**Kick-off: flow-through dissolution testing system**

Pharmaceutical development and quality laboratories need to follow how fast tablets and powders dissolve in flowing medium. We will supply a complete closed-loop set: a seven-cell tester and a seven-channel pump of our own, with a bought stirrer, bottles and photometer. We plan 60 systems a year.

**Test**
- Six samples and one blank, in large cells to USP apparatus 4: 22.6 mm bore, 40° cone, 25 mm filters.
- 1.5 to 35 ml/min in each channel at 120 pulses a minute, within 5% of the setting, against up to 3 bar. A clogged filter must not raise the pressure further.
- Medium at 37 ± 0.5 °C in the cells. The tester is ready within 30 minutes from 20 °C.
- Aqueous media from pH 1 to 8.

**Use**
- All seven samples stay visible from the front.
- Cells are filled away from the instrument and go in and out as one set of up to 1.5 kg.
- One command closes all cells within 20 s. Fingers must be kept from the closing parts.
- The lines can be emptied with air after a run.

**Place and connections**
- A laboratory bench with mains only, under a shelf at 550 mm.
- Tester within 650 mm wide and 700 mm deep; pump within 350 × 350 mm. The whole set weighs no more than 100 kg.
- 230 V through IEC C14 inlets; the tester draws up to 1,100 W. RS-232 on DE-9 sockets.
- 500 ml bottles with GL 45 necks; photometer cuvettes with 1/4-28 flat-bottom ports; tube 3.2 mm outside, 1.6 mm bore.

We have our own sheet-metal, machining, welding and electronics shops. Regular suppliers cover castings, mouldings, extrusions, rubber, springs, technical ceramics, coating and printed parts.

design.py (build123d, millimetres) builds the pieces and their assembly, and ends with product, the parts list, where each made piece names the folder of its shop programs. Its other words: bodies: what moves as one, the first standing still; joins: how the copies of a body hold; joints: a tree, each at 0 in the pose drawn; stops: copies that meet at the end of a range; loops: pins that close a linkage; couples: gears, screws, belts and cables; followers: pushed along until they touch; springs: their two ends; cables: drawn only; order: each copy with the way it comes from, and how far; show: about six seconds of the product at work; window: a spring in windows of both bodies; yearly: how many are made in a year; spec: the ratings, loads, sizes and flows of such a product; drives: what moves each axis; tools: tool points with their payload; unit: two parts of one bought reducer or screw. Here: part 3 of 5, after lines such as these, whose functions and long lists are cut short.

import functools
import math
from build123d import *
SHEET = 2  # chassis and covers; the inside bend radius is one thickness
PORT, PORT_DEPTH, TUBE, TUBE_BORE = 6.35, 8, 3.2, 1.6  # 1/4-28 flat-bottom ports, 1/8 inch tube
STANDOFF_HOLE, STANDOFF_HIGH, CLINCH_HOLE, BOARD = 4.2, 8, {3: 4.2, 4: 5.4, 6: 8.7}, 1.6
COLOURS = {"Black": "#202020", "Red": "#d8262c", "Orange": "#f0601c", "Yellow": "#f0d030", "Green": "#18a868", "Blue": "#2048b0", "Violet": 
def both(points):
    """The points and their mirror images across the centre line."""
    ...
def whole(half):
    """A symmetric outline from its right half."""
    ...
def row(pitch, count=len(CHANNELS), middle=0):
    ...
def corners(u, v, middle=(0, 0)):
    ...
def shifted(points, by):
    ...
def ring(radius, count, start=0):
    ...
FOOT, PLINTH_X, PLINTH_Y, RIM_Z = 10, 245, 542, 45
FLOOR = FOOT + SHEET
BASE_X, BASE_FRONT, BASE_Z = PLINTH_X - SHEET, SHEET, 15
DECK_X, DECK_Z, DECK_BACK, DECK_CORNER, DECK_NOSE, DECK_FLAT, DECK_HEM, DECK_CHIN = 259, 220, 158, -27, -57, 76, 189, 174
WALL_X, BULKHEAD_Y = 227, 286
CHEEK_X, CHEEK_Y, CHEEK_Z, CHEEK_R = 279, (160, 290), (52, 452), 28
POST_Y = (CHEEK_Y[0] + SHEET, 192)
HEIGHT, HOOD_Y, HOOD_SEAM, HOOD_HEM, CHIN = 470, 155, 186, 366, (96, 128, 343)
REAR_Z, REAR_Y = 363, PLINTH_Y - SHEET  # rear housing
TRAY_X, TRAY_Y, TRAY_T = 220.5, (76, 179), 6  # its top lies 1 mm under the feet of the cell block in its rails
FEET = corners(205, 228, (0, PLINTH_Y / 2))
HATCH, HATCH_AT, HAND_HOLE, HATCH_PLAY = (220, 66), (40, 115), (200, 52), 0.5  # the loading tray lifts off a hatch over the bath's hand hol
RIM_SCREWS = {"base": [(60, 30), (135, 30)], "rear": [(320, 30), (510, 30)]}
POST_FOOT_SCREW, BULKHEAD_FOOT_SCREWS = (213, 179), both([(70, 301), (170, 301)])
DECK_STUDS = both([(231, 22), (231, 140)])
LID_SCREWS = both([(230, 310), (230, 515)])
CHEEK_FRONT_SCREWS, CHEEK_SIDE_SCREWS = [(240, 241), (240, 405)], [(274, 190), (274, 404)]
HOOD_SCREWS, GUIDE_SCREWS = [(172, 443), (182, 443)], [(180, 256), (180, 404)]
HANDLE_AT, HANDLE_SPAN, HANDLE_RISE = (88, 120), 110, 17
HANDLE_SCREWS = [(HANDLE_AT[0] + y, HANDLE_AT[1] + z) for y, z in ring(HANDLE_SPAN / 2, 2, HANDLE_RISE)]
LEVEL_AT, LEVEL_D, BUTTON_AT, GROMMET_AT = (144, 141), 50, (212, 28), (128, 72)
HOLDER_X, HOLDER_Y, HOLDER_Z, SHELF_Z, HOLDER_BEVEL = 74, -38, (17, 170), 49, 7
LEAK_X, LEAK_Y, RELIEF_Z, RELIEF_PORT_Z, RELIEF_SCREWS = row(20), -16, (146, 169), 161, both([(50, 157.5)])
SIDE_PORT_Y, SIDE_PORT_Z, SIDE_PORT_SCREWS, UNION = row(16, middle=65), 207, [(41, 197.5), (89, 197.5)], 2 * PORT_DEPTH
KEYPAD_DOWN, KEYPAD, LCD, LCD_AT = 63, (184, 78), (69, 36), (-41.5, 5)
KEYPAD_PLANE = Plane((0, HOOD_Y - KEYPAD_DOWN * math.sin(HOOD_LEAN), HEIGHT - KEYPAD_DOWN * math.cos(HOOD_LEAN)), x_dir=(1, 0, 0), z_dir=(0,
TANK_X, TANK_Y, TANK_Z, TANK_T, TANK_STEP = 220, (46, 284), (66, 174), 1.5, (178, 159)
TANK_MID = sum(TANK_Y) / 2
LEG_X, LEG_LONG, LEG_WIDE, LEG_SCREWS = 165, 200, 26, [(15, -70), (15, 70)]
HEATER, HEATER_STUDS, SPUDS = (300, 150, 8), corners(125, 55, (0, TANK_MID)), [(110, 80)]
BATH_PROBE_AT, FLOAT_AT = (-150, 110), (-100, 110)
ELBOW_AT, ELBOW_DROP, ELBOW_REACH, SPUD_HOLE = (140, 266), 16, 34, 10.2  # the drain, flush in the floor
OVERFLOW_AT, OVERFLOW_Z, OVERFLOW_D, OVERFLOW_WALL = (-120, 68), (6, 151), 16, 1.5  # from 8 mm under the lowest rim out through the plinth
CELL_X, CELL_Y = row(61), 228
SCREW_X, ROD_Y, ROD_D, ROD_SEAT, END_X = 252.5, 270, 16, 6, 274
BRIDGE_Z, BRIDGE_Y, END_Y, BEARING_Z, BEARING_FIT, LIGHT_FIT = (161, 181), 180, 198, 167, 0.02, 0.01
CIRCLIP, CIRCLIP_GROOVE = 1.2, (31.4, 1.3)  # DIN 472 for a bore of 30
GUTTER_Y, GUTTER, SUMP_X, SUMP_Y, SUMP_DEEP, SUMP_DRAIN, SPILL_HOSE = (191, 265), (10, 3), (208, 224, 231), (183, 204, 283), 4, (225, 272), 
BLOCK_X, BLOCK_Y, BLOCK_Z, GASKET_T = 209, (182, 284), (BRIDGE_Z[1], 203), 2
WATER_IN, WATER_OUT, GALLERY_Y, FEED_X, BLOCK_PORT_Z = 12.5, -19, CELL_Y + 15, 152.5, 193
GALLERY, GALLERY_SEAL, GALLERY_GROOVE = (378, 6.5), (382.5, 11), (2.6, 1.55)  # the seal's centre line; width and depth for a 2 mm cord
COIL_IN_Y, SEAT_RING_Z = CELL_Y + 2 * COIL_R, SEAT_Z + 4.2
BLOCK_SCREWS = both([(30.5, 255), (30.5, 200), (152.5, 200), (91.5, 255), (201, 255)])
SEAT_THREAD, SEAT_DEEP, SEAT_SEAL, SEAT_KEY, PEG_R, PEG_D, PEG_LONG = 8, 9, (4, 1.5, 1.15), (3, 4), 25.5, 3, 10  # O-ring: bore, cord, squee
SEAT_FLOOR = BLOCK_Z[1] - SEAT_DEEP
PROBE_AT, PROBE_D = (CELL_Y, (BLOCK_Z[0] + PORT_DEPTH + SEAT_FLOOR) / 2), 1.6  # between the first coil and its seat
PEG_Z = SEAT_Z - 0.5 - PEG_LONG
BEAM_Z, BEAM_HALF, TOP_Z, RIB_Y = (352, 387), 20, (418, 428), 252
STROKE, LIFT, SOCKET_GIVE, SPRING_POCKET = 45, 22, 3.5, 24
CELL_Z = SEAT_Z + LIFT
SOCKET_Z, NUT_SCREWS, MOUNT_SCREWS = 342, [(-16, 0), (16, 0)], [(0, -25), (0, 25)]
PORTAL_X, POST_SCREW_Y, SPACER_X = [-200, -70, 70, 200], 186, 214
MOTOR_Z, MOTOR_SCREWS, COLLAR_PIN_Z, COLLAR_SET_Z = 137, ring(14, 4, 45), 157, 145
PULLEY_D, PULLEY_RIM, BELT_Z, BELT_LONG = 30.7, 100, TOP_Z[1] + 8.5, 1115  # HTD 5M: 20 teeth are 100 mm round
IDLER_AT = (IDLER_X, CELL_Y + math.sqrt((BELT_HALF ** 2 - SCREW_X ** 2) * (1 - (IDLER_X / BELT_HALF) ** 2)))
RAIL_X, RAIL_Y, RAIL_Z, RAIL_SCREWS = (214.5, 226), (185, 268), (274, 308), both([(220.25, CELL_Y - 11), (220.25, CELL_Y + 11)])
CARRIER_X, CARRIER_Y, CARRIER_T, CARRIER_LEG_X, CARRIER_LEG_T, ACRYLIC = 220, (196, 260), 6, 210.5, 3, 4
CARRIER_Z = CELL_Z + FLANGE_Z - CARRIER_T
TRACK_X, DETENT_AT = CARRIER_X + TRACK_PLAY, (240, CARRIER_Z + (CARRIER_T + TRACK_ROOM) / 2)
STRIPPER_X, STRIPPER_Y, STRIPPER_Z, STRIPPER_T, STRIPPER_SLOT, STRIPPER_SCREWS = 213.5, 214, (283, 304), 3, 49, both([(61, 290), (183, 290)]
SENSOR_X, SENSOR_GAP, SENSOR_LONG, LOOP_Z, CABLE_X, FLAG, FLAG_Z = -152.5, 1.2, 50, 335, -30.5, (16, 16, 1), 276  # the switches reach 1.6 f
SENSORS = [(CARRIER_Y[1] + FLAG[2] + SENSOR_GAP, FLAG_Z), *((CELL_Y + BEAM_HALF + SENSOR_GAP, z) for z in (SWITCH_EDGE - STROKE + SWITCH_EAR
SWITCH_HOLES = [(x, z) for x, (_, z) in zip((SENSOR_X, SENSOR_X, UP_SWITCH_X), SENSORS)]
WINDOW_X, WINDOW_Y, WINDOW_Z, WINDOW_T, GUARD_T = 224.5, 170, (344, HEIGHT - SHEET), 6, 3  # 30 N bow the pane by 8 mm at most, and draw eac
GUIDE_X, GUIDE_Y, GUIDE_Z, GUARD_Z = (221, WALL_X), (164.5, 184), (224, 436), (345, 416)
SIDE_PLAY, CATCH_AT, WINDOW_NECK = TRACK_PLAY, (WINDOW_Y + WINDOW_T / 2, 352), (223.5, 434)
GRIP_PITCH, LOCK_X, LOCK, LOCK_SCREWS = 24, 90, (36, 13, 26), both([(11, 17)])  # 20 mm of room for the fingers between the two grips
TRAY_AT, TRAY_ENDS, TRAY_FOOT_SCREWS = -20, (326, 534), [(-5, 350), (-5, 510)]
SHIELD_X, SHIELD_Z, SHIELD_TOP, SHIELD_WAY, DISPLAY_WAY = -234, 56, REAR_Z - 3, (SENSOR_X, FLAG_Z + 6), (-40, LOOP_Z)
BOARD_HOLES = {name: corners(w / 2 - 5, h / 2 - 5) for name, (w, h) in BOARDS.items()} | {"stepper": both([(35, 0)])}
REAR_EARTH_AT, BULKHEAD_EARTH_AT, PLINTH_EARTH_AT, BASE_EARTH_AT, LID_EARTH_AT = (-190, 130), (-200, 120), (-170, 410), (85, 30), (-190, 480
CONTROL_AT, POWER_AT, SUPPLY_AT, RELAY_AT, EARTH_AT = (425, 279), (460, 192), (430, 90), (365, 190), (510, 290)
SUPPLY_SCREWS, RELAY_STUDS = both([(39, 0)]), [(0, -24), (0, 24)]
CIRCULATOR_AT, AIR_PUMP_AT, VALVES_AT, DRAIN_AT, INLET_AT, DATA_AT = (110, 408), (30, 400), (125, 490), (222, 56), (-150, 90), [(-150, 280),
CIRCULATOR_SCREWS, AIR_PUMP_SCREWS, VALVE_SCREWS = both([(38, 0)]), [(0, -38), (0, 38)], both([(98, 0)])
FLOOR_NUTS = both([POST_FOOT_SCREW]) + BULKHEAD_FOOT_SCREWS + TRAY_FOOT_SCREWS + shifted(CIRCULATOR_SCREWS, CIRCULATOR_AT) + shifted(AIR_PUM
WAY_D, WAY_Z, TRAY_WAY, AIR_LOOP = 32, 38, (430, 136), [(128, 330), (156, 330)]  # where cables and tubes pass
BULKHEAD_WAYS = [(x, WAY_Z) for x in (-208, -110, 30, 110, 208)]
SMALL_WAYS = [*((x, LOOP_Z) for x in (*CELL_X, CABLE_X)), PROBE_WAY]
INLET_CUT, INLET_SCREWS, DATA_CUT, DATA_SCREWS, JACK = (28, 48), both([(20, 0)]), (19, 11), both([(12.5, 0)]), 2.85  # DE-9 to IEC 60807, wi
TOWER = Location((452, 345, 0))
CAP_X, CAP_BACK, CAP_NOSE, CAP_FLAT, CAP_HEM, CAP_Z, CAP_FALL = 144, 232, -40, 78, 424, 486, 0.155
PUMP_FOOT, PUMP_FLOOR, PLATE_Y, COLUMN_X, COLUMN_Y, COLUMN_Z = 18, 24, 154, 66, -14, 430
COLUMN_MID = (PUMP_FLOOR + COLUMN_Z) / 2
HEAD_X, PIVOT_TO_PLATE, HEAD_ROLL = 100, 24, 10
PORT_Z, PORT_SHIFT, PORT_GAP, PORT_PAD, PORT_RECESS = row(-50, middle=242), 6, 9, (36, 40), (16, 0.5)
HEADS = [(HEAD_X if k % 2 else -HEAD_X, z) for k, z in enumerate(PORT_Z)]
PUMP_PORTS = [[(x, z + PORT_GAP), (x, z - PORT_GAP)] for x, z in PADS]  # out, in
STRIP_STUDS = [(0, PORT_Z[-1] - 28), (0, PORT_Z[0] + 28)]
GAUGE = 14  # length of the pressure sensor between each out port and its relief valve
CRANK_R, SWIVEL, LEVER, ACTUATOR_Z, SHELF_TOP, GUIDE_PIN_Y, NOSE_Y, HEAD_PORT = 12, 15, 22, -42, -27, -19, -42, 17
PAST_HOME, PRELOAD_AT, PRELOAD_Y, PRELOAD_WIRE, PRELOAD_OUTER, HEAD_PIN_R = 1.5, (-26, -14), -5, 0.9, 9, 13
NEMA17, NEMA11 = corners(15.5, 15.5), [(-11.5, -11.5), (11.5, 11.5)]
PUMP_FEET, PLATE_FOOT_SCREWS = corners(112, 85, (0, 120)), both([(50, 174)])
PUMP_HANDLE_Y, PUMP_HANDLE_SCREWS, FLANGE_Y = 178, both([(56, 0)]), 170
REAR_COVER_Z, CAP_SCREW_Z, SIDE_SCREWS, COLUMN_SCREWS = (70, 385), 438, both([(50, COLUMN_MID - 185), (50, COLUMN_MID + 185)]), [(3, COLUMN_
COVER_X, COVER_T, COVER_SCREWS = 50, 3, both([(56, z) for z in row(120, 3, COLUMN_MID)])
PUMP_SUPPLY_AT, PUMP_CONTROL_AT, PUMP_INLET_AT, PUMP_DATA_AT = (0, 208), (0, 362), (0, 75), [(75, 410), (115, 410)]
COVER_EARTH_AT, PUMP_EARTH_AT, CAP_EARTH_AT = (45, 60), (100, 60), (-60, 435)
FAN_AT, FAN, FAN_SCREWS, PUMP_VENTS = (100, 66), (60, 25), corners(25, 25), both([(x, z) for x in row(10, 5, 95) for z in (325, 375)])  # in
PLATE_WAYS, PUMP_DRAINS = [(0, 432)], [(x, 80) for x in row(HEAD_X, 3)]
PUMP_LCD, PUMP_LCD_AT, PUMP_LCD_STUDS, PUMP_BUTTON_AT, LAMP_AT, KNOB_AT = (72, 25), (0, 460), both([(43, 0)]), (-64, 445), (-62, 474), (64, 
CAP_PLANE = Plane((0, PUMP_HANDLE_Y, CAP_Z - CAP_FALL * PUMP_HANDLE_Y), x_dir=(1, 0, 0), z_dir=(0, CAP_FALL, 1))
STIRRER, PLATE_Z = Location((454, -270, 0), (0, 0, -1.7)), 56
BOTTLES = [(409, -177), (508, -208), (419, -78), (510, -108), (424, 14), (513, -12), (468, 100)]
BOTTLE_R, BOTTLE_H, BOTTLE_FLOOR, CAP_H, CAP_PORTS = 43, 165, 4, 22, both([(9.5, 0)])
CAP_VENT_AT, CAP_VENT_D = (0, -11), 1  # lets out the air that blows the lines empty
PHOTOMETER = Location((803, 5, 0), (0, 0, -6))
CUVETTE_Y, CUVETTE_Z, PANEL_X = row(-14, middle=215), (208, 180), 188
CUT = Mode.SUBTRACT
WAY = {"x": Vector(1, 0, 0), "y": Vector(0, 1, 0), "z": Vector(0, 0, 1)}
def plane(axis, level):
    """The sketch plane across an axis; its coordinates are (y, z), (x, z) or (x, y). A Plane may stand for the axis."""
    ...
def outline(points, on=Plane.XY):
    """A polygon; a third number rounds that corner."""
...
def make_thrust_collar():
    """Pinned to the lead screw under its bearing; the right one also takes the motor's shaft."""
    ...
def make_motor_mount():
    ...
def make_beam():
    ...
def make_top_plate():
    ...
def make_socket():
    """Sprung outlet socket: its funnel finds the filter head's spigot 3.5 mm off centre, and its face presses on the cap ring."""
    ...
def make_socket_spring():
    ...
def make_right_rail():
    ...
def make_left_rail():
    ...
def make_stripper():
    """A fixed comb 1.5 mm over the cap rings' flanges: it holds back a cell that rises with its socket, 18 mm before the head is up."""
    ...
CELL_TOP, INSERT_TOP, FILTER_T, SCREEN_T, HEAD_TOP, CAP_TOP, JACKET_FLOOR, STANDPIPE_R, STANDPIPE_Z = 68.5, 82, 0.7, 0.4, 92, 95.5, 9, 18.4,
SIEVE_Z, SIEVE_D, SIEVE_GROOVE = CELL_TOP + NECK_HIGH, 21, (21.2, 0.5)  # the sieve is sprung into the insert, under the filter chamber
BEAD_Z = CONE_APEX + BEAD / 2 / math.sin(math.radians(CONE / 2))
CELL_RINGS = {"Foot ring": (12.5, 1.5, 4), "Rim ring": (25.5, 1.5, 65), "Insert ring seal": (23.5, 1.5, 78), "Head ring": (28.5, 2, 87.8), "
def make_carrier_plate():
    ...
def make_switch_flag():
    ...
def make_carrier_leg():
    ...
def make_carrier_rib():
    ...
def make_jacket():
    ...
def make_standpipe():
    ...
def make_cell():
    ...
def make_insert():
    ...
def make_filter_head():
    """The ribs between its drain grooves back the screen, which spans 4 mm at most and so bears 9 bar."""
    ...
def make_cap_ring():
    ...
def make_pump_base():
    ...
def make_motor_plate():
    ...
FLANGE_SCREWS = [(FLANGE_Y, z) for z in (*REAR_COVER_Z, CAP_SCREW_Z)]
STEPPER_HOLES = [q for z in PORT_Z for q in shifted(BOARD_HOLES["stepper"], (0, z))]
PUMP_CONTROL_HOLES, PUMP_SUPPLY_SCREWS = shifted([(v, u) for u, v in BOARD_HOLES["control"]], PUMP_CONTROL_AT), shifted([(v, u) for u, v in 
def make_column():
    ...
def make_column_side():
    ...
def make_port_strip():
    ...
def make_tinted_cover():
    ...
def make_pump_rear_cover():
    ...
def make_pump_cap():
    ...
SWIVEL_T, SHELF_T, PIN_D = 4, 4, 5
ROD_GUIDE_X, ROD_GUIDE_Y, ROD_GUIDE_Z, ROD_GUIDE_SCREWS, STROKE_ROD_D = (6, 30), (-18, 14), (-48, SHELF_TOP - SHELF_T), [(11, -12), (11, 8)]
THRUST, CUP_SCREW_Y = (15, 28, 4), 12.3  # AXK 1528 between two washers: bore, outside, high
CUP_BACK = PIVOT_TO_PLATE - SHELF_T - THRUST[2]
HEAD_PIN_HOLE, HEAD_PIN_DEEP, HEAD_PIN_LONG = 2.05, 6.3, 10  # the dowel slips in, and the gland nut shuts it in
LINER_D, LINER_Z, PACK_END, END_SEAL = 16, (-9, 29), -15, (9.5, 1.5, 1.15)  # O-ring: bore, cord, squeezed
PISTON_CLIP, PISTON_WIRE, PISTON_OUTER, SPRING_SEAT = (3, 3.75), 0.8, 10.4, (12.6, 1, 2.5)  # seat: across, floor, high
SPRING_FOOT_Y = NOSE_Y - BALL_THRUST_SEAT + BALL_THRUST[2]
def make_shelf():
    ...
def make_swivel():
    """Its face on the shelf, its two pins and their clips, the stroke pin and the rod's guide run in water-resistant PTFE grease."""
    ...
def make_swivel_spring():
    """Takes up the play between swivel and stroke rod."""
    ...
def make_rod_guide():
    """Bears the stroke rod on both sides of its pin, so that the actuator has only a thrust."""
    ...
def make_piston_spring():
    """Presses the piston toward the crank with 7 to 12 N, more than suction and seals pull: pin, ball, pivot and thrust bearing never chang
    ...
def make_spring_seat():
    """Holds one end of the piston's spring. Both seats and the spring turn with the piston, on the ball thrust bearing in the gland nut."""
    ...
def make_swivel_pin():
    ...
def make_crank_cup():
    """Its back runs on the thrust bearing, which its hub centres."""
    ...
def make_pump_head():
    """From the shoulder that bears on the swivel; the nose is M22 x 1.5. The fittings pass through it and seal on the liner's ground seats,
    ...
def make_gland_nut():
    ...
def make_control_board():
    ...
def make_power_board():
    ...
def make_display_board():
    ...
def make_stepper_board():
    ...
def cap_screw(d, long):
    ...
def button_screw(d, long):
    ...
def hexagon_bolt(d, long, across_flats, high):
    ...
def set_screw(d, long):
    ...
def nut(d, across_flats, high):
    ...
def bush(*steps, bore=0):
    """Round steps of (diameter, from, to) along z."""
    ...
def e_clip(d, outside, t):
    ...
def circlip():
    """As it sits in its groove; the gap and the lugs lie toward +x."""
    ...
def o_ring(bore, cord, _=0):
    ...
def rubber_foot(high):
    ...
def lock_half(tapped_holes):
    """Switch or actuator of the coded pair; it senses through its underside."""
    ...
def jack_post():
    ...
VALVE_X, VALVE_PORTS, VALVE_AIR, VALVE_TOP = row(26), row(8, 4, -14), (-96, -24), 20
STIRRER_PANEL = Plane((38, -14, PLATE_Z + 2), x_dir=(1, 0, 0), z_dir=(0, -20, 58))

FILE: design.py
def cap_insert():
    with BuildPart() as p:
        add(bush((44, 0, 2), (34.5, 2, 10)))
        holes("z", (3, 10), 8, CAP_PORTS)
        holes("z", (0, 10), TUBE, CAP_PORTS)
        holes("z", (0, 10), CAP_VENT_D, [CAP_VENT_AT])
    return p.part


def cap_connector():
    with BuildPart() as p:
        turned([(TUBE / 2, -6), (4, -6), (4, 0), (7.5, 0), (8.5, 1), (8.5, 23), (7, 25), (TUBE / 2, 25)])
        holes("z", (3, 25), 2.5, ring(9, 6))
    return p.part


def stir_bar():
    with BuildPart() as p:
        pins("x", (-15, 15), 8, [(0, 4)])
        fillet(p.edges().filter_by(GeomType.CIRCLE), 3.9)
    return p.part


SKIRT_Z, LID_BACK, PHOTOMETER_BACK, PHOTOMETER_X = 38, 303, 636, 205
ROOF = [(-4, 120), (3, 158), (16, 188), (48, 210), (105, 231), (185, 246), (290, 254), (420, 256), (560, 255), (700, 252)]  # y, z along the centre line
DISH_FLOOR = [(0, 118), (7, 155), (20, 185), (51, 206), (107, 226), (185, 240), (290, 245), (420, 244), (560, 243), (700, 243)]
DISH = [(0, 19), (62, 25, 12), (92, 95, 150), (103, 190, 400), (105, 300), (98, 464)]
LID_EDGE = [(-5, 149), (17, 152), (24, 160), (125, 163, 12), (140, 205, 40), (175, 226, 60), (LID_BACK - 12, 226), (LID_BACK, 246), (LID_BACK, 300), (-5, 300)]
LAMP_HOUSE = [(285, 166, 160), (400, 194, 176), (520, 208, 186), (PHOTOMETER_BACK, 212, 187)]  # y, height at the inner and at the outer edge
LAMP_X, LAMP_Z, LAMP_FRONT = 346, 54, (290, 341)
WAIST = (201, 5, 250, 70)
FACETS = {140: [(5, -53), (209, 76, 80)], 270: [(5, 6), (165, 114, 280)]}  # plans between which the sides and the lid's corners lean in
SKIRT_STEP = whole([(40, SKIRT_Z), (24, SKIRT_Z + 6)])


def bow(z, half, front, radius, corner):
    """A plan of the case: straight sides and a bowed front."""
    side = front + radius - math.sqrt(radius ** 2 - half ** 2)
    with BuildSketch(Plane.XY.offset(z)) as s:
        with BuildLine():
            ThreePointArc((-half, side), (0, front), (half, side))
            Polyline((half, side), (half, PHOTOMETER_BACK), (-half, PHOTOMETER_BACK), (-half, side))
        make_face()
        fillet(s.vertices().group_by(Axis.Y)[0], corner)
    return s.sketch


def roof_section(x, line):
    """The centre line's profile, which falls back and down toward the sides."""
    points = shifted(line, (x * x / 660, -x * x / 2900))
    with BuildSketch(plane("x", x)) as s:
        with BuildLine():
            Spline(*points)
            Polyline(points[-1], (points[-1][0], 20), (points[0][0], 20), points[0])
        make_face()
    return s.sketch


@functools.cache
def photometer_top():
    """The case above its waist, with the dish in its roof."""
    with BuildPart() as dish:
        loft([outline(whole([(p[0] + grow, p[1] + grow * (p[1] > 400), *p[2:]) for p in DISH[1:]]), Plane.XY.offset(z)) for z, grow in ((180, -2), (243, 0), (270, 16))], ruled=True)
        loft([roof_section(x, DISH_FLOOR) for x in row(65, 5)], mode=CUT)
    with BuildPart() as p:
        loft([outline(whole([*plan, (plan[1][0], PHOTOMETER_BACK + 5)]), Plane.XY.offset(z)) for z, plan in FACETS.items()])
        extrude(bow(140, *WAIST), amount=130, mode=Mode.INTERSECT)
        loft([roof_section(x, ROOF) for x in row(105, 5)], mode=Mode.INTERSECT)
        add(dish.part, mode=CUT)
    return p.part


BADGE = Plane((0, 56, 209), x_dir=(1, 0, 0), z_dir=(0, -0.47, 1))


def badge_outline(on):
    with BuildSketch(on) as s:
        Ellipse(44, 14)
    return s.sketch


def photometer_lid():
    with BuildPart() as p:
        add(photometer_top())
        prism("x", (-210, 210), LID_EDGE, Mode.INTERSECT)
        extrude(badge_outline(BADGE.offset(-3)), amount=15, mode=CUT)
    return p.part


def lamp_section(y, inner, outer):
    with BuildSketch(plane("y", y)) as s:
        with BuildLine():
            Polyline((LAMP_X + 1, outer), (LAMP_X + 1, LAMP_Z), (180, LAMP_Z), (180, inner))
            ThreePointArc((180, inner), (265, (inner + outer) / 2 + 8), (LAMP_X + 1, outer))
        make_face()
    return s.sketch


def lamp_plan(inset, x=PHOTOMETER_X):
    return [(x, LAMP_FRONT[0] + inset), (LAMP_X - inset, LAMP_FRONT[1] + inset), (LAMP_X - inset, PHOTOMETER_BACK), (x, PHOTOMETER_BACK)]

def photometer_shell():
    with BuildPart() as lamp:
        loft([lamp_section(*station) for station in LAMP_HOUSE])
        prism("z", (0, 300), lamp_plan(0, 184), Mode.INTERSECT)
        fillet([edge for edge in lamp.edges() if edge.center().X > 200 and edge.center().Y < PHOTOMETER_BACK - 1 and edge.center().Z > LAMP_Z + 1], 5)
        for k, x in enumerate(row(7.4, 12, 277)):
            pads("z", (165, 300), (3.4, 76), [(x, 385 + 4 * k)], mode=CUT)
    with BuildPart() as plaque:
        extrude(bow(SKIRT_Z, PHOTOMETER_X, -5.5, 431.5, 48), amount=60)
        pads("y", (-10, 40), (58, 32), [(118, 64)], 4, mode=Mode.INTERSECT)
    with BuildPart() as top:
        add(photometer_top())
        prism("x", (-210, 210), LID_EDGE, CUT)
        pads("z", (225, 300), (4, 60), [(x, 593) for x in row(7.9, 33, -19)], mode=CUT)
    with BuildPart() as p:
        loft([bow(z, PHOTOMETER_X - inset, inset - 4, 430 - inset, 48 - inset) for z, inset in ((SKIRT_Z, 0), (128, 0), (136, 7))], ruled=True)
        loft([outline(whole([(w, SKIRT_Z - 1), (w + 24, 96, 70), (w + 58, 128, 25), (w + 150, 138)]), plane("y", y)) for y, w in ((-6, 48), (44, 6))], mode=CUT)
        extrude(bow(SKIRT_Z, *WAIST), amount=140 - SKIRT_Z)
        prism("y", (-10, 30), SKIRT_STEP, CUT)
        add([top.part, lamp.part, plaque.part])
        for side in (-1, 1):
            pads("x", (side * PANEL_X, side * 210), (112, 54), [(CUVETTE_Y[3], 196)], 6, mode=CUT)
            ports("x", side * PANEL_X, -side, [(y, z) for y in CUVETTE_Y for z in CUVETTE_Z])
    return p.part


LAMP_PANEL = Plane((PHOTOMETER_X, LAMP_FRONT[0] + 6, 0), x_dir=(135, 51, 0), z_dir=(51, -135, 0))


def photometer_base():
    with BuildPart() as p:
        extrude(bow(10, PHOTOMETER_X - 7, 0, 520, 34), amount=SKIRT_Z - 10)
        prism("z", (10, LAMP_Z), lamp_plan(6))
        block((190, 210), (300, PHOTOMETER_BACK), (10, SKIRT_Z))
        pins("z", (0, 10), 36, [*corners(150, 260, (0, 340)), (300, 400), (300, 600)])
        prism("y", (2, 30), SKIRT_STEP)
        for d, high in ((8, 1), (5, 2.5)):  # pilot lamps in their bezels
            pins(LAMP_PANEL, (-2, high), d, [(u, 19) for u in row(12, 3, 83)])
        pins("y", (26, 40), 16, [(172, 27)])
    return p.part


def photometer_badge():
    with BuildPart() as p:
        extrude(badge_outline(Plane.XY.offset(-3)), amount=4)
    return p.part


# ---------------------------------------------------------------- where each copy stands
def at(x=0, y=0, z=0, turn=0):
    return Location((x, y, z), (0, 0, turn))


def on(axis, level, points=((0, 0),), way=1, across=None):
    """Places on a plane, with their z along the axis (way 1) or against it."""
    across = across or (WAY["y"] if axis == "x" else WAY["x"])
    return [Location(Plane(plane(axis, level).from_local_coords(p), x_dir=across, z_dir=WAY[axis] * way)) for p in points]


def sides(level, points, way=1):
    """Places on the left and the right side, facing outward (way 1) or inward."""
    return on("x", -level, points, -way) + on("x", level, points, way)


def within(frames, places):
    return [frame * place for frame in frames for place in places]


def flipped(z):
    """As drawn, and turned over about a line along y at that height."""
    return [at(), at(z=z) * Rotation(0, 180, 0) * at(z=-z)]


HOME, PUMP, LAB = [at()], [TOWER], [PHOTOMETER]
IN_CELL = on("z", CELL_Z, CELLS)
IN_CHANNEL = [TOWER * at(x, PLATE_Y - PIVOT_TO_PLATE, z) for x, z in HEADS]
IN_HEAD = within(IN_CHANNEL, on("y", NOSE_Y, way=-1, across=(math.cos(math.radians(HEAD_ROLL)), 0, -math.sin(math.radians(HEAD_ROLL)))))
IN_BOTTLE, AT_SCREWS = on("z", PLATE_Z, BOTTLES), on("z", 0, SCREWS)
ON_KEYPAD, ON_CAP = [Location(KEYPAD_PLANE)], [TOWER * Location(CAP_PLANE)]
MOTOR_Y, UP = PIVOT_TO_PLATE + SHEET, (0, 0, 1)
STOP_Z = (BEAM_Z[0] - STROKE - 12, BEAM_Z[1] + 1)
TRAY_BOARD_X, CONTROL_BOARD_Y, REAR_BOARD_Y = TRAY_AT + SHEET - STANDOFF_HIGH, CAP_BACK - STANDOFF_HIGH, PLATE_Y + STANDOFF_HIGH
TRAY_HOLES = shifted(BOARD_HOLES["control"], CONTROL_AT) + shifted(BOARD_HOLES["power"], POWER_AT)
HANDLE_LINE = (0, math.cos(math.radians(HANDLE_RISE)), math.sin(math.radians(HANDLE_RISE)))
EARTH_POINTS = on("x", TRAY_AT + SHEET, [EARTH_AT], -1) + on("y", REAR_Y, [REAR_EARTH_AT], -1) + within(PUMP, on("y", CAP_BACK, [COVER_EARTH_AT], -1))
EARTH_POINTS += on("y", BULKHEAD_Y, [BULKHEAD_EARTH_AT]) + within(PUMP, on("y", PLATE_Y, [PUMP_EARTH_AT]))
EARTH_POINTS += on("z", FOOT, [PLINTH_EARTH_AT]) + on("x", -BASE_X, [BASE_EARTH_AT]) + on("z", REAR_Z + SHEET, [LID_EARTH_AT], -1) + within(PUMP, on("y", CAP_BACK, [CAP_EARTH_AT], -1))
EARTHED = ("Electronics tray", "Rear housing", "Pump rear cover", "Bulkhead", "Motor plate", "Plinth", "Base housing", "Rear lid", "Pump cap")
LEGS = [at(LEG_X, TANK_MID, FLOOR), at(-LEG_X, TANK_MID, FLOOR, 180)]
LOCK_AT, SWIVEL_PINS = (LOCK_X, WINDOW_Y - LOCK[1] / 2 + 1.5), [(0, 0), (0, GUIDE_PIN_Y)]

PLACE = {
    # chassis
    "Plinth": HOME, "Foot": on("z", FOOT, FEET), "Right post": HOME, "Left post": HOME, "Bulkhead": HOME,
    "Plinth press nut": on("z", FOOT, FLOOR_NUTS, -1), "Post press nut": on("y", POST_Y[0] + SHEET, both(CHEEK_FRONT_SCREWS)), "Bulkhead press nut": sides(CHEEK_X - 2 * SHEET, CHEEK_SIDE_SCREWS, -1),
    "Post foot screw": on("z", FLOOR + SHEET, both([POST_FOOT_SCREW])),
    "Bulkhead foot screw": on("z", FLOOR + SHEET, BULKHEAD_FOOT_SCREWS),
    "Post screw": sides(WALL_X + SHEET, [(POST_SCREW_Y, sum(z) / 2) for z in (BRIDGE_Z, TOP_Z)]),
    "Bulkhead screw": on("y", BULKHEAD_Y + SHEET, [(x, sum(z) / 2) for x in PORTAL_X for z in (BRIDGE_Z, TOP_Z)]),
    # front housing
    "Base housing": HOME, "Deck": HOME, "Tube holder": HOME, "Relief block": HOME, "Inlet block": [at(DECK_X)],
    "Base press nut": sides(BASE_X - SHEET, RIM_SCREWS["base"], -1), "Rim screw": sides(PLINTH_X, RIM_SCREWS["base"]),
    "Deck stud": on("z", DECK_Z, DECK_STUDS, -1), "Deck nut": on("z", DECK_Z - 2 * SHEET, DECK_STUDS, -1),
    "Loading tray": [at(0, sum(TRAY_Y) / 2, DECK_Z)], "Tray locator": [at(*HATCH_AT, DECK_Z - ACRYLIC)], "Window switch": on("z", DECK_Z, [LOCK_AT], -1),
    "Side handle": [place for s in (-1, 1) for place in on("x", s * BASE_X, [HANDLE_AT], s, HANDLE_LINE)],
    "Handle screw": sides(BASE_X - SHEET, HANDLE_SCREWS, -1),
    "Level window": on("y", TANK_Y[0], [LEVEL_AT], -1) + on("y", BASE_FRONT, [LEVEL_AT], -1),
    "Push button": on("z", DECK_Z, [BUTTON_AT]) + within(PUMP, on("y", CAP_NOSE, [PUMP_BUTTON_AT], -1)),
    "Button nut": on("z", DECK_Z - SHEET, [BUTTON_AT], -1) + within(PUMP, on("y", CAP_NOSE + SHEET, [PUMP_BUTTON_AT])),
    "Grommet": on("x", BASE_X - SHEET, [GROMMET_AT]) + within(PUMP, on("y", PLATE_Y + SHEET, PLATE_WAYS, -1)),
    "Leak tube": on("z", SHELF_Z - 8 + math.sqrt(8 ** 2 - 4 ** 2), [(x, LEAK_Y) for x in LEAK_X]),
    "Relief valve": on("y", BASE_FRONT - SHEET, [(x, RELIEF_PORT_Z) for x in LEAK_X]),
    "Relief block screw": on("y", BASE_FRONT + SHEET, RELIEF_SCREWS),
    "Inlet block screw": on("x", DECK_X - SHEET, SIDE_PORT_SCREWS, -1),
    "Inlet fitting": on("x", DECK_X, [(y, SIDE_PORT_Z) for y in SIDE_PORT_Y], -1),
    # hood, window and cheeks
    "Hood": HOME, "Top cover": HOME, "Right cheek": HOME, "Left cheek": HOME,
    "Cheek cap": [place for z in (CHEEK_Z[0] + SHEET / 2, CHEEK_Z[1] - SHEET / 2) for place in (at(z=z), at(z=z) * Rotation(0, 180, 0))],
    "Cheek front screw": on("y", CHEEK_Y[0], both(CHEEK_FRONT_SCREWS), -1), "Cheek side screw": sides(CHEEK_X, CHEEK_SIDE_SCREWS),
    "Hood screw": sides(WALL_X + SHEET, HOOD_SCREWS), "Guide screw": sides(WALL_X + SHEET, GUIDE_SCREWS),
    "Cover spacer": on("z", TOP_Z[1], both([(SPACER_X, CELL_Y)])), "Top screw": on("z", HEIGHT, both([(SPACER_X, CELL_Y)])),
    "Keypad": ON_KEYPAD, "Graphic display": within(ON_KEYPAD, [at(*LCD_AT)]),
    "Hood standoff": within(ON_KEYPAD, on("z", 0, BOARD_HOLES["display"], -1)),
    "Display board": within(ON_KEYPAD, on("z", -STANDOFF_HIGH, way=-1)),
    "Display board screw": within(ON_KEYPAD, on("z", -STANDOFF_HIGH - BOARD, BOARD_HOLES["display"], -1)),
    "Window": [at(y=WINDOW_Y)], "Window grip": [at(0, WINDOW_Y, WINDOW_Z[0] + z) for z in (0, GRIP_PITCH)],
    "Window magnet": [at(LOCK_X, WINDOW_Y - LOCK[1] / 2, WINDOW_Z[0])], "Magnet screw": on("y", WINDOW_Y + WINDOW_T, shifted(LOCK_SCREWS, (LOCK_X, WINDOW_Z[0]))),
    "Window guide": flipped(sum(GUIDE_Z) / 2), "Guard pane": [at(y=GUIDE_Y[1])],
    "Catch press nut": sides(WALL_X + SHEET, [CATCH_AT]), **dict.fromkeys(("Catch body", "Catch pin"), sides(WINDOW_X + SIDE_PLAY, [CATCH_AT])),
    # bath
    "Tank": HOME, "Tank lid": HOME, "Bath cover": [at(*HATCH_AT, TANK_Z[1] + TANK_T)], "Tank leg": LEGS, "Leg press nut": within(LEGS, on("z", SHEET, LEG_SCREWS)),
    "Tank end": [at(side * (TANK_X - TANK_T / 2)) for side in (-1, 1)], "Overflow pipe": [at(*OVERFLOW_AT)], "Drain elbow": [at(*ELBOW_AT, TANK_Z[0])],
    "Tank leg screw": on("z", FOOT, both(shifted(LEG_SCREWS, (LEG_X, TANK_MID))), -1),
    "Spud": on("y", TANK_Y[1], SPUDS), "Heating plate": [at(0, TANK_MID, TANK_Z[0] - HEATER[2])],
    "Heater stud": on("z", TANK_Z[0], HEATER_STUDS, -1), "Heater nut": on("z", TANK_Z[0] - HEATER[2], HEATER_STUDS, -1),
    "Bath probe": on("z", TANK_Z[1] + TANK_T, [BATH_PROBE_AT]), "Level switch": on("z", TANK_Z[1], [FLOAT_AT], -1),
    "Probe nut": on("z", TANK_Z[1], [BATH_PROBE_AT], -1) + on("z", TANK_Z[1] + TANK_T, [FLOAT_AT]),
    # clamp
    "Bridge": HOME, "Gallery seal": [at(0, GALLERY_Y, BLOCK_Z[0] + GALLERY_GROOVE[1] / 2)], "Mount block": HOME, "Beam": HOME, "Top plate": HOME, "Right rail": HOME, "Left rail": HOME,
    "Block screw": on("z", BRIDGE_Z[0], BLOCK_SCREWS, -1),
    "Seat spigot": on("z", BLOCK_Z[1], CELLS), "Seat seal": on("z", SEAT_FLOOR + SEAT_SEAL[2] / 2, CELLS), "Seat ring": on("z", SEAT_RING_Z, CELLS), "Seat gasket": on("z", BLOCK_Z[1], CELLS),
    "Gasket peg": on("z", PEG_Z, shifted(CELLS, (0, PEG_R))),
    "Coil": on("z", BLOCK_Z[0] + PORT_DEPTH, CELLS),
    "Coil fitting": on("z", BLOCK_Z[0], [(x, y) for x in CELL_X for y in (CELL_Y, COIL_IN_Y)], -1),
    "Block fitting": on("y", BLOCK_Y[1], [(x, BLOCK_PORT_Z) for x in CELL_X]),
    "Medium probe": on("x", -BLOCK_X, [PROBE_AT], -1), "Feed barb": on("y", BLOCK_Y[1], [(FEED_X, BLOCK_PORT_Z)]),
    "Guide rod": on("z", BRIDGE_Z[1] - ROD_SEAT, RODS), "Rod screw": on("z", BRIDGE_Z[0] + 7, RODS, -1) + on("z", TOP_Z[1], RODS),
    "Stop collar": [at(x, y, z, 180 * (x < 0)) for z in STOP_Z for x, y in RODS],
    "Stop collar screw": [place for z in STOP_Z for place in sides(SCREW_X + 14, [(ROD_Y, z + 6)])],
    "Rod bush": on("z", BEAM_Z[1], RODS), "Lead screw": AT_SCREWS, "Lead nut": on("z", BEAM_Z[1], SCREWS),
    "Nut screw": within(AT_SCREWS, on("z", BEAM_Z[1] + 6, NUT_SCREWS)),
    "Lower bearing outer ring": on("z", BEARING_Z, SCREWS), "Lower bearing inner ring": on("z", BEARING_Z, SCREWS),
    "Bearing circlip": on("z", BEARING_Z - CIRCLIP, SCREWS), "Screw seal": on("z", BRIDGE_Z[1], SCREWS), "Sump barb": on("z", BRIDGE_Z[0], both([SUMP_DRAIN]), -1, WAY["y"]),
    "Upper bearing outer ring": on("z", TOP_Z[1] - 7, SCREWS), "Upper bearing inner ring": on("z", TOP_Z[1] - 7, SCREWS),
    "Thrust collar": AT_SCREWS, "Collar pin": within(AT_SCREWS, on("x", -10, [(0, COLLAR_PIN_Z)])),
    "Collar screw": within(AT_SCREWS[1:], on("x", 9, [(0, COLLAR_SET_Z)])),
    "Pulley": on("z", TOP_Z[1], SCREWS), "Pulley screw": within(AT_SCREWS, on("x", 9.5, [(0, TOP_Z[1] + 4)])), "Belt": [at(0, CELL_Y, BELT_Z)],
    "Idler": on("z", BELT_Z, [IDLER_AT]), "Idler hub": on("z", BELT_Z, [IDLER_AT]), "Idler screw": on("z", BELT_Z + 11.5, [IDLER_AT]),
    "Idler washer": on("z", TOP_Z[0], [IDLER_AT], -1), "Idler nut": on("z", TOP_Z[0] - 1, [IDLER_AT], -1),
    "Plunger body": sides(TRACK_X, [DETENT_AT]), "Plunger pin": sides(TRACK_X, [DETENT_AT]), "Stripper": HOME, "Stripper screw": on("y", BULKHEAD_Y + SHEET, STRIPPER_SCREWS),
    "Motor mount": AT_SCREWS[1:], "Clamp motor": on("z", MOTOR_Z, SCREWS[1:]), "Clamp motor shaft": on("z", MOTOR_Z, SCREWS[1:]),
    "Clamp motor screw": within(AT_SCREWS[1:], on("z", MOTOR_Z + 4, MOTOR_SCREWS)), "Mount screw": within(AT_SCREWS[1:], on("z", MOTOR_Z, MOUNT_SCREWS, -1)),
    "Socket": on("z", SOCKET_Z, CELLS), "Socket spring": on("z", SOCKET_Z + 4, CELLS), "Socket clip": [at(x, y, BEAM_Z[1], 90) for x, y in CELLS],
    "Socket fitting": on("z", BEAM_Z[1] + 7, CELLS), "Rail screw": on("z", BEAM_Z[1], RAIL_SCREWS),
    "Block switch": on("y", SENSORS[0][0], SWITCH_HOLES[:1]), "Head switch": on("y", SENSORS[1][0], SWITCH_HOLES[1:]), "Switch nut": on("y", BULKHEAD_Y, SWITCH_HOLES, -1) + on("y", BULKHEAD_Y + SHEET, SWITCH_HOLES),
    # cell block
    "Carrier plate": [at(z=CARRIER_Z)], "Carrier leg": on("z", CELL_Z, both([(CARRIER_LEG_X + CARRIER_LEG_T / 2, sum(CARRIER_Y) / 2)])), "Carrier rib": [at(0, CARRIER_Y[1], CARRIER_Z)],
    "Switch flag": on("y", CARRIER_Y[1], [(SENSOR_X, FLAG_Z)]),
    **dict.fromkeys(("Jacket", "Cell", "Insert", "Filter head", "Cap ring", "Bead bed"), IN_CELL),
    "Standpipe": within(IN_CELL, [at(-STANDPIPE_R)]), "Check bead": within(IN_CELL, [at(z=BEAD_Z)]),
    "Sieve": within(IN_CELL, [at(z=SIEVE_Z)]), "Filter": within(IN_CELL, [at(z=INSERT_TOP)]), "Screen": within(IN_CELL, [at(z=INSERT_TOP + FILTER_T)]),
    **{name: within(IN_CELL, [at(z=z)]) for name, (_, _, z) in CELL_RINGS.items()},
    # rear compartment
    "Rear housing": HOME, "Rear lid": HOME, "Electronics tray": HOME,
    "Rim press nut": sides(BASE_X - SHEET, RIM_SCREWS["rear"], -1), "Rear rim screw": sides(PLINTH_X, RIM_SCREWS["rear"]),
    "Lid press nut": on("z", REAR_Z - SHEET, LID_SCREWS, -1), "Lid screw": on("z", REAR_Z + SHEET, LID_SCREWS),
    "Tray foot screw": on("z", FLOOR + SHEET, TRAY_FOOT_SCREWS),
    "Tray standoff": on("x", TRAY_AT + SHEET, TRAY_HOLES, -1), "Tray board screw": on("x", TRAY_BOARD_X - BOARD, TRAY_HOLES, -1),
    "Control board": on("x", TRAY_BOARD_X, [CONTROL_AT], -1) + within(PUMP, on("y", CONTROL_BOARD_Y, [PUMP_CONTROL_AT], -1, UP)),
    "Power board": on("x", TRAY_BOARD_X, [POWER_AT], -1),
    "Power supply": on("x", TRAY_AT, [SUPPLY_AT], -1) + within(PUMP, on("y", CAP_BACK - SHEET, [PUMP_SUPPLY_AT], -1, (0, 0, -1))),
    "Supply screw": on("x", TRAY_AT + SHEET, shifted(SUPPLY_SCREWS, SUPPLY_AT)) + within(PUMP, on("y", CAP_BACK, PUMP_SUPPLY_SCREWS)),
    "Heater relay": on("x", TRAY_AT, [RELAY_AT], -1),
    "Tray stud": on("x", TRAY_AT + SHEET, shifted(RELAY_STUDS, RELAY_AT), -1),
    "Tray nut": on("x", TRAY_AT - 3, shifted(RELAY_STUDS, RELAY_AT), -1),
    "Earth stud": EARTH_POINTS, "Earth lock washer": within(EARTH_POINTS, [at(z=SHEET)]), "Earth nut": within(EARTH_POINTS, [at(z=SHEET + 0.5)]),
    "Small grommet": on("y", BULKHEAD_Y, SMALL_WAYS) + on("y", TRAY_ENDS[0] - SHEET, [DISPLAY_WAY]) + on("z", REAR_Z, AIR_LOOP),
    "Large grommet": on("y", BULKHEAD_Y + SHEET, BULKHEAD_WAYS, -1) + on("x", TRAY_AT, [TRAY_WAY]) + on("y", TRAY_ENDS[0] - SHEET, [SHIELD_WAY]),
    "Circulator": [at(*CIRCULATOR_AT, FLOOR)], "Circulator screw": on("z", FLOOR + 4, shifted(CIRCULATOR_SCREWS, CIRCULATOR_AT)),
    "Air pump": [at(*AIR_PUMP_AT, FLOOR)], "Air pump screw": on("z", FLOOR + 3, shifted(AIR_PUMP_SCREWS, AIR_PUMP_AT)),
    "Valve block": [at(*VALVES_AT, FLOOR)], "Valve block screw": on("z", FLOOR + VALVE_TOP, shifted(VALVE_SCREWS, VALVES_AT)),
    "Drain valve": on("y", REAR_Y, [DRAIN_AT]), "Drain nut": on("y", REAR_Y - SHEET, [DRAIN_AT], -1),
    "Mains inlet": on("y", REAR_Y, [INLET_AT]) + within(PUMP, on("y", CAP_BACK, [PUMP_INLET_AT])),
    "Inlet screw": on("y", REAR_Y - SHEET, shifted(INLET_SCREWS, INLET_AT), -1) + within(PUMP, on("y", CAP_BACK - SHEET, shifted(INLET_SCREWS, PUMP_INLET_AT), -1)),
    "Data socket": on("y", REAR_Y - SHEET, DATA_AT, -1) + within(PUMP, on("y", CAP_BACK - SHEET, PUMP_DATA_AT, -1)),
    "Jack post": on("y", REAR_Y, jacks(DATA_AT)) + within(PUMP, on("y", CAP_BACK, jacks(PUMP_DATA_AT))),
    # pump tower
    **dict.fromkeys(("Pump base", "Motor plate", "Column", "Port strip", "Pump rear cover", "Pump cap"), PUMP),
    "Column side": within(PUMP, flipped(COLUMN_MID)), "Tinted cover": within(PUMP, flipped(COLUMN_MID)), "Pump handle": ON_CAP,
    "Pump handle screw": within(ON_CAP, on("z", -2 * SHEET, PUMP_HANDLE_SCREWS, -1)),
    **{name: within(PUMP, places) for name, places in {
        "Pump foot": on("z", PUMP_FOOT, PUMP_FEET),
        "Plate foot washer": on("z", PUMP_FLOOR + SHEET, PLATE_FOOT_SCREWS), "Plate foot screw": on("z", PUMP_FLOOR + SHEET + 0.5, PLATE_FOOT_SCREWS),
        "Plate press nut": on("y", PLATE_Y + SHEET, SIDE_SCREWS) + sides(CAP_X - 2 * SHEET, FLANGE_SCREWS, -1),
        "Side press nut": sides(COLUMN_X - 2 * SHEET, COLUMN_SCREWS, -1), "Column press nut": on("y", COLUMN_Y + SHEET, COVER_SCREWS),
        "Column side screw": on("y", PLATE_Y - SHEET, SIDE_SCREWS, -1),
        "Column screw": sides(COLUMN_X, COLUMN_SCREWS),
        "Cover screw": on("y", COLUMN_Y - COVER_T, COVER_SCREWS, -1),
        "Pump side screw": sides(CAP_X, FLANGE_SCREWS),
        "Strip stud": on("y", COLUMN_Y, STRIP_STUDS), "Strip nut": on("y", COLUMN_Y + UNION, STRIP_STUDS),
        **{name: [place for pair, (x, _) in zip(PUMP_PORTS, HEADS) for place in on("y", COLUMN_Y + UNION + behind, [pair[n]], across=(-x, 0, 0))]
           for name, n, behind in (("Pressure sensor", 0, 0), ("Pump relief valve", 0, GAUGE), ("Return tee", 1, 0))},
        "Pump display": on("y", CAP_NOSE, [PUMP_LCD_AT], -1),
        "Display stud": on("y", CAP_NOSE, shifted(PUMP_LCD_STUDS, PUMP_LCD_AT)), "Display nut": on("y", CAP_NOSE + 2 * SHEET, shifted(PUMP_LCD_STUDS, PUMP_LCD_AT)),
        "Pilot lamp": on("y", CAP_NOSE, [LAMP_AT], -1), "Dial": on("y", CAP_NOSE, [KNOB_AT], -1), "Cap nut": on("y", CAP_NOSE + SHEET, [LAMP_AT, KNOB_AT]),
        "Fan": on("y", CAP_BACK - SHEET, [FAN_AT], -1), "Fan screw": on("y", CAP_BACK, shifted(FAN_SCREWS, FAN_AT)), "Fan nut": on("y", CAP_BACK - SHEET - FAN[1], shifted(FAN_SCREWS, FAN_AT), -1),
        "Cover standoff": on("y", CAP_BACK, PUMP_CONTROL_HOLES, -1), "Cover board screw": on("y", CONTROL_BOARD_Y - BOARD, PUMP_CONTROL_HOLES, -1),
        "Rear standoff": on("y", PLATE_Y, STEPPER_HOLES), "Stepper board screw": on("y", REAR_BOARD_Y + BOARD, STEPPER_HOLES),
        "Stepper board": on("y", REAR_BOARD_Y, [(0, z) for z in PORT_Z])}.items()},
    # pump channels
    "Shelf": IN_CHANNEL, "Rod guide": IN_CHANNEL, "Swivel": IN_CHANNEL, **dict.fromkeys(("Pump head", "Gland nut", "Liner", "Lip seals", "Gland springs"), IN_HEAD),
    "End seal": within(IN_HEAD, [at(z=LINER_Z[1] + END_SEAL[2] / 2)]),
    "Head pin": within(IN_HEAD, [at(HEAD_PIN_R, 0, HEAD_PIN_DEEP - HEAD_PIN_LONG)]),
    "Head fitting": within(IN_HEAD, on("y", 15, [(0, HEAD_PORT)]) + on("y", -15, [(0, HEAD_PORT)], -1)),

    **{name: within(IN_CHANNEL, places) for name, places in {
        "Pump motor": on("y", MOTOR_Y, way=-1), "Pump motor shaft": on("y", MOTOR_Y, way=-1, across=UP),
        "Pump motor screw": on("y", PIVOT_TO_PLATE - SHELF_T, NEMA17, -1),
        "Rod guide screw": on("z", ROD_GUIDE_Z[0], ROD_GUIDE_SCREWS, -1),
        "Crank cup": on("y", 0), "Cup screw": on("z", 14, [(0, CUP_SCREW_Y)]), "Thrust cage": on("y", CUP_BACK), "Thrust washer": on("y", CUP_BACK),
        **dict.fromkeys(("Spring bearing race", "Spring bearing cage"), on("y", SPRING_FOOT_Y, way=-1)),
        "Spring seat": on("y", SPRING_FOOT_Y) + on("y", -PISTON_CLIP[1], way=-1), "Piston spring": on("y", SPRING_FOOT_Y + SPRING_SEAT[1]), "Piston clip": on("y", -PISTON_CLIP[1]),
        "Spherical bearing ring": [at(z=CRANK_R)], "Spherical bearing ball": [at(z=CRANK_R)],
        "Piston": on("y", 0, way=-1), "Piston pin": [at(z=-4)],
        "Swivel pin": on("z", SHELF_TOP - SHELF_T - 0.2, SWIVEL_PINS, -1),  # it hangs on its clip, with its head clear of the shelf
        "Swivel clip": on("z", SHELF_TOP + SWIVEL_T, SWIVEL_PINS),
        "Swivel spring": on("y", PRELOAD_Y, [PRELOAD_AT]), "Tab screw": on("y", PRELOAD_Y - SWIVEL_T, [PRELOAD_AT], -1), "Shelf screw": on("y", MOTOR_Y, [PRELOAD_AT]),
        "Stroke motor": on("y", MOTOR_Y, [(LEVER, ACTUATOR_Z)], -1), "Stroke rod": on("y", MOTOR_Y, [(LEVER, ACTUATOR_Z)], -1),
        "Stroke motor screw": on("y", PIVOT_TO_PLATE, shifted(NEMA11, (LEVER, ACTUATOR_Z)), -1),
        "Stroke pin": [at(LEVER, 0, ACTUATOR_Z - 3)]}.items()},
    # stirrer, bottles
    **dict.fromkeys(("Stirrer", "Stirrer plate", "Stirrer front"), [STIRRER]), "Stirrer display": [STIRRER * Location(STIRRER_PANEL)],
    "Bottle": IN_BOTTLE, "Stir bar": within(IN_BOTTLE, [at(z=BOTTLE_FLOOR)]),
    "Bottle cap": within(IN_BOTTLE, [at(z=BOTTLE_H)]), "Cap insert": within(IN_BOTTLE, [at(z=BOTTLE_H)]), "Cap connector": within(IN_BOTTLE, on("z", BOTTLE_H + 10, CAP_PORTS)),
    **dict.fromkeys(("Photometer", "Photometer lid", "Photometer base"), LAB), "Photometer badge": [PHOTOMETER * Location(BADGE)],
    "Cuvette plug": within(LAB, on("x", PANEL_X, [(y, z) for y in CUVETTE_Y for z in CUVETTE_Z])),
    # each channel's colour: tester's inlet, pump out and in
    **{f"{colour} fitting": on("x", DECK_X + UNION, [(SIDE_PORT_Y[k], SIDE_PORT_Z)]) + within(PUMP, on("y", COLUMN_Y, PUMP_PORTS[k], -1)) + within(LAB, on("x", -PANEL_X, [(CUVETTE_Y[k], z) for z in CUVETTE_Z], -1))
       for k, colour in enumerate(COLOURS)},
}


def placed(name, piece):
    return [place * piece for place in PLACE[name]]


if __name__ == "__main__":
    assembly = Compound(children=[
        *placed("Plinth", make_plinth()),  # Plinth
        *placed("Right post", make_right_post()),  # Right post
        *placed("Left post", make_left_post()),  # Left post
        *placed("Bulkhead", make_bulkhead()),  # Bulkhead
        *placed("Base housing", make_base_housing()),  # Base housing
        *placed("Deck", make_deck()),  # Deck
        *placed("Loading tray", make_loading_tray()),  # Loading tray
        *placed("Tray locator", make_tray_locator()),  # Tray locator
        *placed("Hood", make_hood()),  # Hood
        *placed("Top cover", make_top_cover()),  # Top cover
        *placed("Right cheek", make_right_cheek()),  # Right cheek
        *placed("Left cheek", make_left_cheek()),  # Left cheek
        *placed("Cheek cap", make_cheek_cap()),  # Cheek cap
        *placed("Rear housing", make_rear_housing()),  # Rear housing
        *placed("Rear lid", make_rear_lid()),  # Rear lid
        *placed("Electronics tray", make_electronics_tray()),  # Electronics tray
        *placed("Tube holder", make_tube_holder()),  # Tube holder
        *placed("Relief block", make_relief_block()),  # Relief block
        *placed("Inlet block", make_inlet_block()),  # Inlet block
        *placed("Level window", make_level_window()),  # Level window
        *placed("Window", make_window()),  # Window
        *placed("Window grip", make_window_grip()),  # Window grip
        *placed("Guard pane", make_guard_pane()),  # Guard pane
        *placed("Window guide", make_window_guide()),  # Window guide
        *placed("Tank", make_tank()),  # Tank
        *placed("Tank end", make_tank_end()),  # Tank end
        *placed("Tank leg", make_tank_leg()),  # Tank leg
        *placed("Tank lid", make_tank_lid()),  # Tank lid
        *placed("Bath cover", make_bath_cover()),  # Bath cover
        *placed("Spud", make_spud()),  # Spud
        *placed("Overflow pipe", make_overflow_pipe()),  # Overflow pipe
        *placed("Coil", make_coil()),  # Coil
        *placed("Bridge", make_bridge()),  # Bridge
        *placed("Mount block", make_mount_block()),  # Mount block
        *placed("Seat spigot", make_seat_spigot()),  # Seat spigot
        *placed("Seat gasket", make_seat_gasket()),  # Seat gasket
        *placed("Guide rod", make_guide_rod()),  # Guide rod
        *placed("Thrust collar", make_thrust_collar()),  # Thrust collar
        *placed("Motor mount", make_motor_mount()),  # Motor mount
        *placed("Beam", make_beam()),  # Beam
        *placed("Top plate", make_top_plate()),  # Top plate
        *placed("Socket", make_socket()),  # Socket
        *placed("Socket spring", make_socket_spring()),  # Socket spring
        *placed("Right rail", make_right_rail()),  # Right rail
        *placed("Left rail", make_left_rail()),  # Left rail
        *placed("Stripper", make_stripper()),  # Stripper
        *placed("Carrier plate", make_carrier_plate()),  # Carrier plate
        *placed("Carrier leg", make_carrier_leg()),  # Carrier leg
        *placed("Carrier rib", make_carrier_rib()),  # Carrier rib
        *placed("Switch flag", make_switch_flag()),  # Switch flag
        *placed("Jacket", make_jacket()),  # Jacket
        *placed("Standpipe", make_standpipe()),  # Standpipe
        *placed("Cell", make_cell()),  # Cell
        *placed("Insert", make_insert()),  # Insert
        *placed("Filter head", make_filter_head()),  # Filter head
        *placed("Cap ring", make_cap_ring()),  # Cap ring
        *placed("Pump base", make_pump_base()),  # Pump base
        *placed("Motor plate", make_motor_plate()),  # Motor plate
        *placed("Column", make_column()),  # Column
        *placed("Column side", make_column_side()),  # Column side
        *placed("Port strip", make_port_strip()),  # Port strip
        *placed("Tinted cover", make_tinted_cover()),  # Tinted cover
        *placed("Pump rear cover", make_pump_rear_cover()),  # Pump rear cover
        *placed("Pump cap", make_pump_cap()),  # Pump cap
        *placed("Shelf", make_shelf()),  # Shelf
        *placed("Rod guide", make_rod_guide()),  # Rod guide
        *placed("Swivel", make_swivel()),  # Swivel
        *placed("Swivel spring", make_swivel_spring()),  # Swivel spring
        *placed("Piston spring", make_piston_spring()),  # Piston spring
        *placed("Spring seat", make_spring_seat()),  # Spring seat
        *placed("Swivel pin", make_swivel_pin()),  # Swivel pin
        *placed("Crank cup", make_crank_cup()),  # Crank cup
        *placed("Pump head", make_pump_head()),  # Pump head
        *placed("Gland nut", make_gland_nut()),  # Gland nut
        *placed("Control board", make_control_board()),  # Control board
        *placed("Power board", make_power_board()),  # Power board
        *placed("Display board", make_display_board()),  # Display board
        *placed("Stepper board", make_stepper_board()),  # Stepper board
        *placed("Foot", rubber_foot(FOOT)),  # Foot
        *placed("Pump foot", rubber_foot(PUMP_FOOT)),  # Pump foot
        *placed("Plinth press nut", bush((CLINCH_HOLE[4], -0.9, 0), (7.9, 0, 2), bore=4)),  # Plinth press nut
        *placed("Post press nut", bush((CLINCH_HOLE[4], -0.9, 0), (7.9, 0, 2), bore=4)),  # Post press nut
        *placed("Catch press nut", bush((CLINCH_HOLE[6], -0.9, 0), (11, 0, 4), bore=6)),  # Catch press nut
        *placed("Bulkhead press nut", bush((CLINCH_HOLE[4], -0.9, 0), (7.9, 0, 2), bore=4)),  # Bulkhead press nut
        *placed("Base press nut", bush((CLINCH_HOLE[4], -0.9, 0), (7.9, 0, 2), bore=4)),  # Base press nut
        *placed("Leg press nut", bush((CLINCH_HOLE[4], -0.9, 0), (7.9, 0, 2), bore=4)),  # Leg press nut
        *placed("Plate press nut", bush((CLINCH_HOLE[4], -0.9, 0), (7.9, 0, 2), bore=4)),  # Plate press nut
        *placed("Side press nut", bush((CLINCH_HOLE[3], -0.9, 0), (6.3, 0, 1.5), bore=3)),  # Side press nut
        *placed("Column press nut", bush((CLINCH_HOLE[3], -0.9, 0), (6.3, 0, 1.5), bore=3)),  # Column press nut
        *placed("Post foot screw", cap_screw(4, 6)),  # Post foot screw
        *placed("Bulkhead foot screw", cap_screw(4, 6)),  # Bulkhead foot screw
        *placed("Post screw", cap_screw(4, 10)),  # Post screw
        *placed("Bulkhead screw", button_screw(4, 10)),  # Bulkhead screw
        *placed("Rim screw", button_screw(4, 6)),  # Rim screw
        *placed("Deck stud", bush((4, 0, 10))),  # Deck stud
        *placed("Deck nut", nut(4, 7, 3.2)),  # Deck nut
        *placed("Handle screw", button_screw(6, 12)),  # Handle screw
        *placed("Relief block screw", cap_screw(4, 12)),  # Relief block screw
        *placed("Inlet block screw", button_screw(3, 8)),  # Inlet block screw
        *placed("Cheek front screw", button_screw(4, 6)),  # Cheek front screw
        *placed("Cheek side screw", button_screw(4, 6)),  # Cheek side screw
        *placed("Hood screw", button_screw(3, 4)),  # Hood screw
        *placed("Guide screw", button_screw(3, 8)),  # Guide screw
        *placed("Top screw", button_screw(4, 8)),  # Top screw
        *placed("Hood standoff", bush((STANDOFF_HOLE, 0, STANDOFF_HIGH), bore=3)),  # Hood standoff
        *placed("Display board screw", button_screw(3, 6)),  # Display board screw
        *placed("Window magnet", lock_half(True)),  # Window magnet
        *placed("Magnet screw", button_screw(4, 12)),  # Magnet screw
        *placed("Tank leg screw", button_screw(4, 6)),  # Tank leg screw
        *placed("Heater nut", nut(4, 7, 3.2)),  # Heater nut
        *placed("Probe nut", nut(8, 13, 4)),  # Probe nut
        *placed("Block screw", cap_screw(5, 30)),  # Block screw
        *placed("Seat ring", o_ring(6.5, 1.5)),  # Seat ring
        *placed("Seat seal", o_ring(*SEAT_SEAL)),  # Seat seal
        *placed("Gasket peg", bush((PEG_D, 0, PEG_LONG))),  # Gasket peg
        *placed("Rod screw", cap_screw(6, 16)),  # Rod screw
        *placed("Stop collar screw", set_screw(6, 6)),  # Stop collar screw
        *placed("Nut screw", cap_screw(4, 16)),  # Nut screw
        *placed("Lower bearing outer ring", bush((30, 0, 9), bore=16.4)),  # Lower bearing outer ring
        *placed("Lower bearing inner ring", bush((16.4, 0, 9), bore=10)),  # Lower bearing inner ring
        *placed("Bearing circlip", circlip()),  # Bearing circlip
        *placed("Upper bearing outer ring", bush((22, 0, 7), bore=12.5)),  # Upper bearing outer ring
        *placed("Upper bearing inner ring", bush((12.5, 0, 7), bore=8)),  # Upper bearing inner ring
        *placed("Collar pin", bush((4, 0, 20))),  # Collar pin
        *placed("Collar screw", set_screw(4, 6)),  # Collar screw
        *placed("Pulley screw", set_screw(4, 6)),  # Pulley screw
        *placed("Idler screw", cap_screw(5, 40)),  # Idler screw
        *placed("Idler washer", bush((10, 0, 1), bore=5.3)),  # Idler washer
        *placed("Idler nut", nut(5, 8, 4.7)),  # Idler nut
        *placed("Clamp motor screw", button_screw(3, 8)),  # Clamp motor screw
        *placed("Mount screw", cap_screw(5, 40)),  # Mount screw
        *placed("Socket clip", e_clip(12, 23, 1.3)),  # Socket clip
        *placed("Rail screw", cap_screw(4, 45)),  # Rail screw
        *placed("Stripper screw", button_screw(4, 6)),  # Stripper screw
        *placed("Switch nut", nut(8, 13, 4)),  # Switch nut
        *placed("Rim press nut", bush((CLINCH_HOLE[4], -0.9, 0), (7.9, 0, 2), bore=4)),  # Rim press nut
        *placed("Rear rim screw", button_screw(4, 8)),  # Rear rim screw
        *placed("Lid press nut", bush((CLINCH_HOLE[4], -0.9, 0), (7.9, 0, 2), bore=4)),  # Lid press nut
        *placed("Lid screw", button_screw(4, 8)),  # Lid screw
        *placed("Tray foot screw", cap_screw(4, 6)),  # Tray foot screw
        *placed("Tray standoff", bush((STANDOFF_HOLE, 0, STANDOFF_HIGH), bore=3)),  # Tray standoff
        *placed("Tray board screw", button_screw(3, 6)),  # Tray board screw
        *placed("Supply screw", button_screw(3, 6)),  # Supply screw
        *placed("Tray stud", bush((4, 0, 12))),  # Tray stud
        *placed("Earth stud", bush((4, 0, 12))),  # Earth stud
        *placed("Earth nut", nut(4, 7, 3.2)),  # Earth nut
        *placed("Tray nut", nut(4, 7, 3.2)),  # Tray nut
        *placed("Circulator screw", cap_screw(4, 8)),  # Circulator screw
        *placed("Air pump screw", cap_screw(4, 8)),  # Air pump screw
        *placed("Valve block screw", cap_screw(4, 25)),  # Valve block screw
        *placed("Drain nut", nut(10, 16, 5)),  # Drain nut
        *placed("Inlet screw", button_screw(3, 6)),  # Inlet screw
        *placed("Jack post", jack_post()),  # Jack post
        *placed("Pump handle screw", hexagon_bolt(6, 10, 10, 4)),  # Pump handle screw
        *placed("Plate foot screw", cap_screw(4, 8)),  # Plate foot screw
        *placed("Column side screw", button_screw(4, 6)),  # Column side screw
        *placed("Column screw", button_screw(3, 6)),  # Column screw
        *placed("Cover screw", button_screw(3, 8)),  # Cover screw
        *placed("Pump side screw", button_screw(4, 6)),  # Pump side screw
        *placed("Strip stud", bush((3, 0, 20))),  # Strip stud
        *placed("Strip nut", nut(3, 5.5, 2.4)),  # Strip nut
        *placed("Display stud", bush((3, 0, 8))),  # Display stud
        *placed("Display nut", nut(3, 5.5, 2.4)),  # Display nut
        *placed("Cap nut", nut(8, 13, 4)),  # Cap nut
        *placed("Cover standoff", bush((STANDOFF_HOLE, 0, STANDOFF_HIGH), bore=3)),  # Cover standoff
        *placed("Cover board screw", button_screw(3, 6)),  # Cover board screw
        *placed("Fan screw", button_screw(3, 30)),  # Fan screw
        *placed("Fan nut", nut(3, 5.5, 2.4)),  # Fan nut
        *placed("Rear standoff", bush((STANDOFF_HOLE, 0, STANDOFF_HIGH), bore=3)),  # Rear standoff
        *placed("Stepper board screw", button_screw(3, 6)),  # Stepper board screw
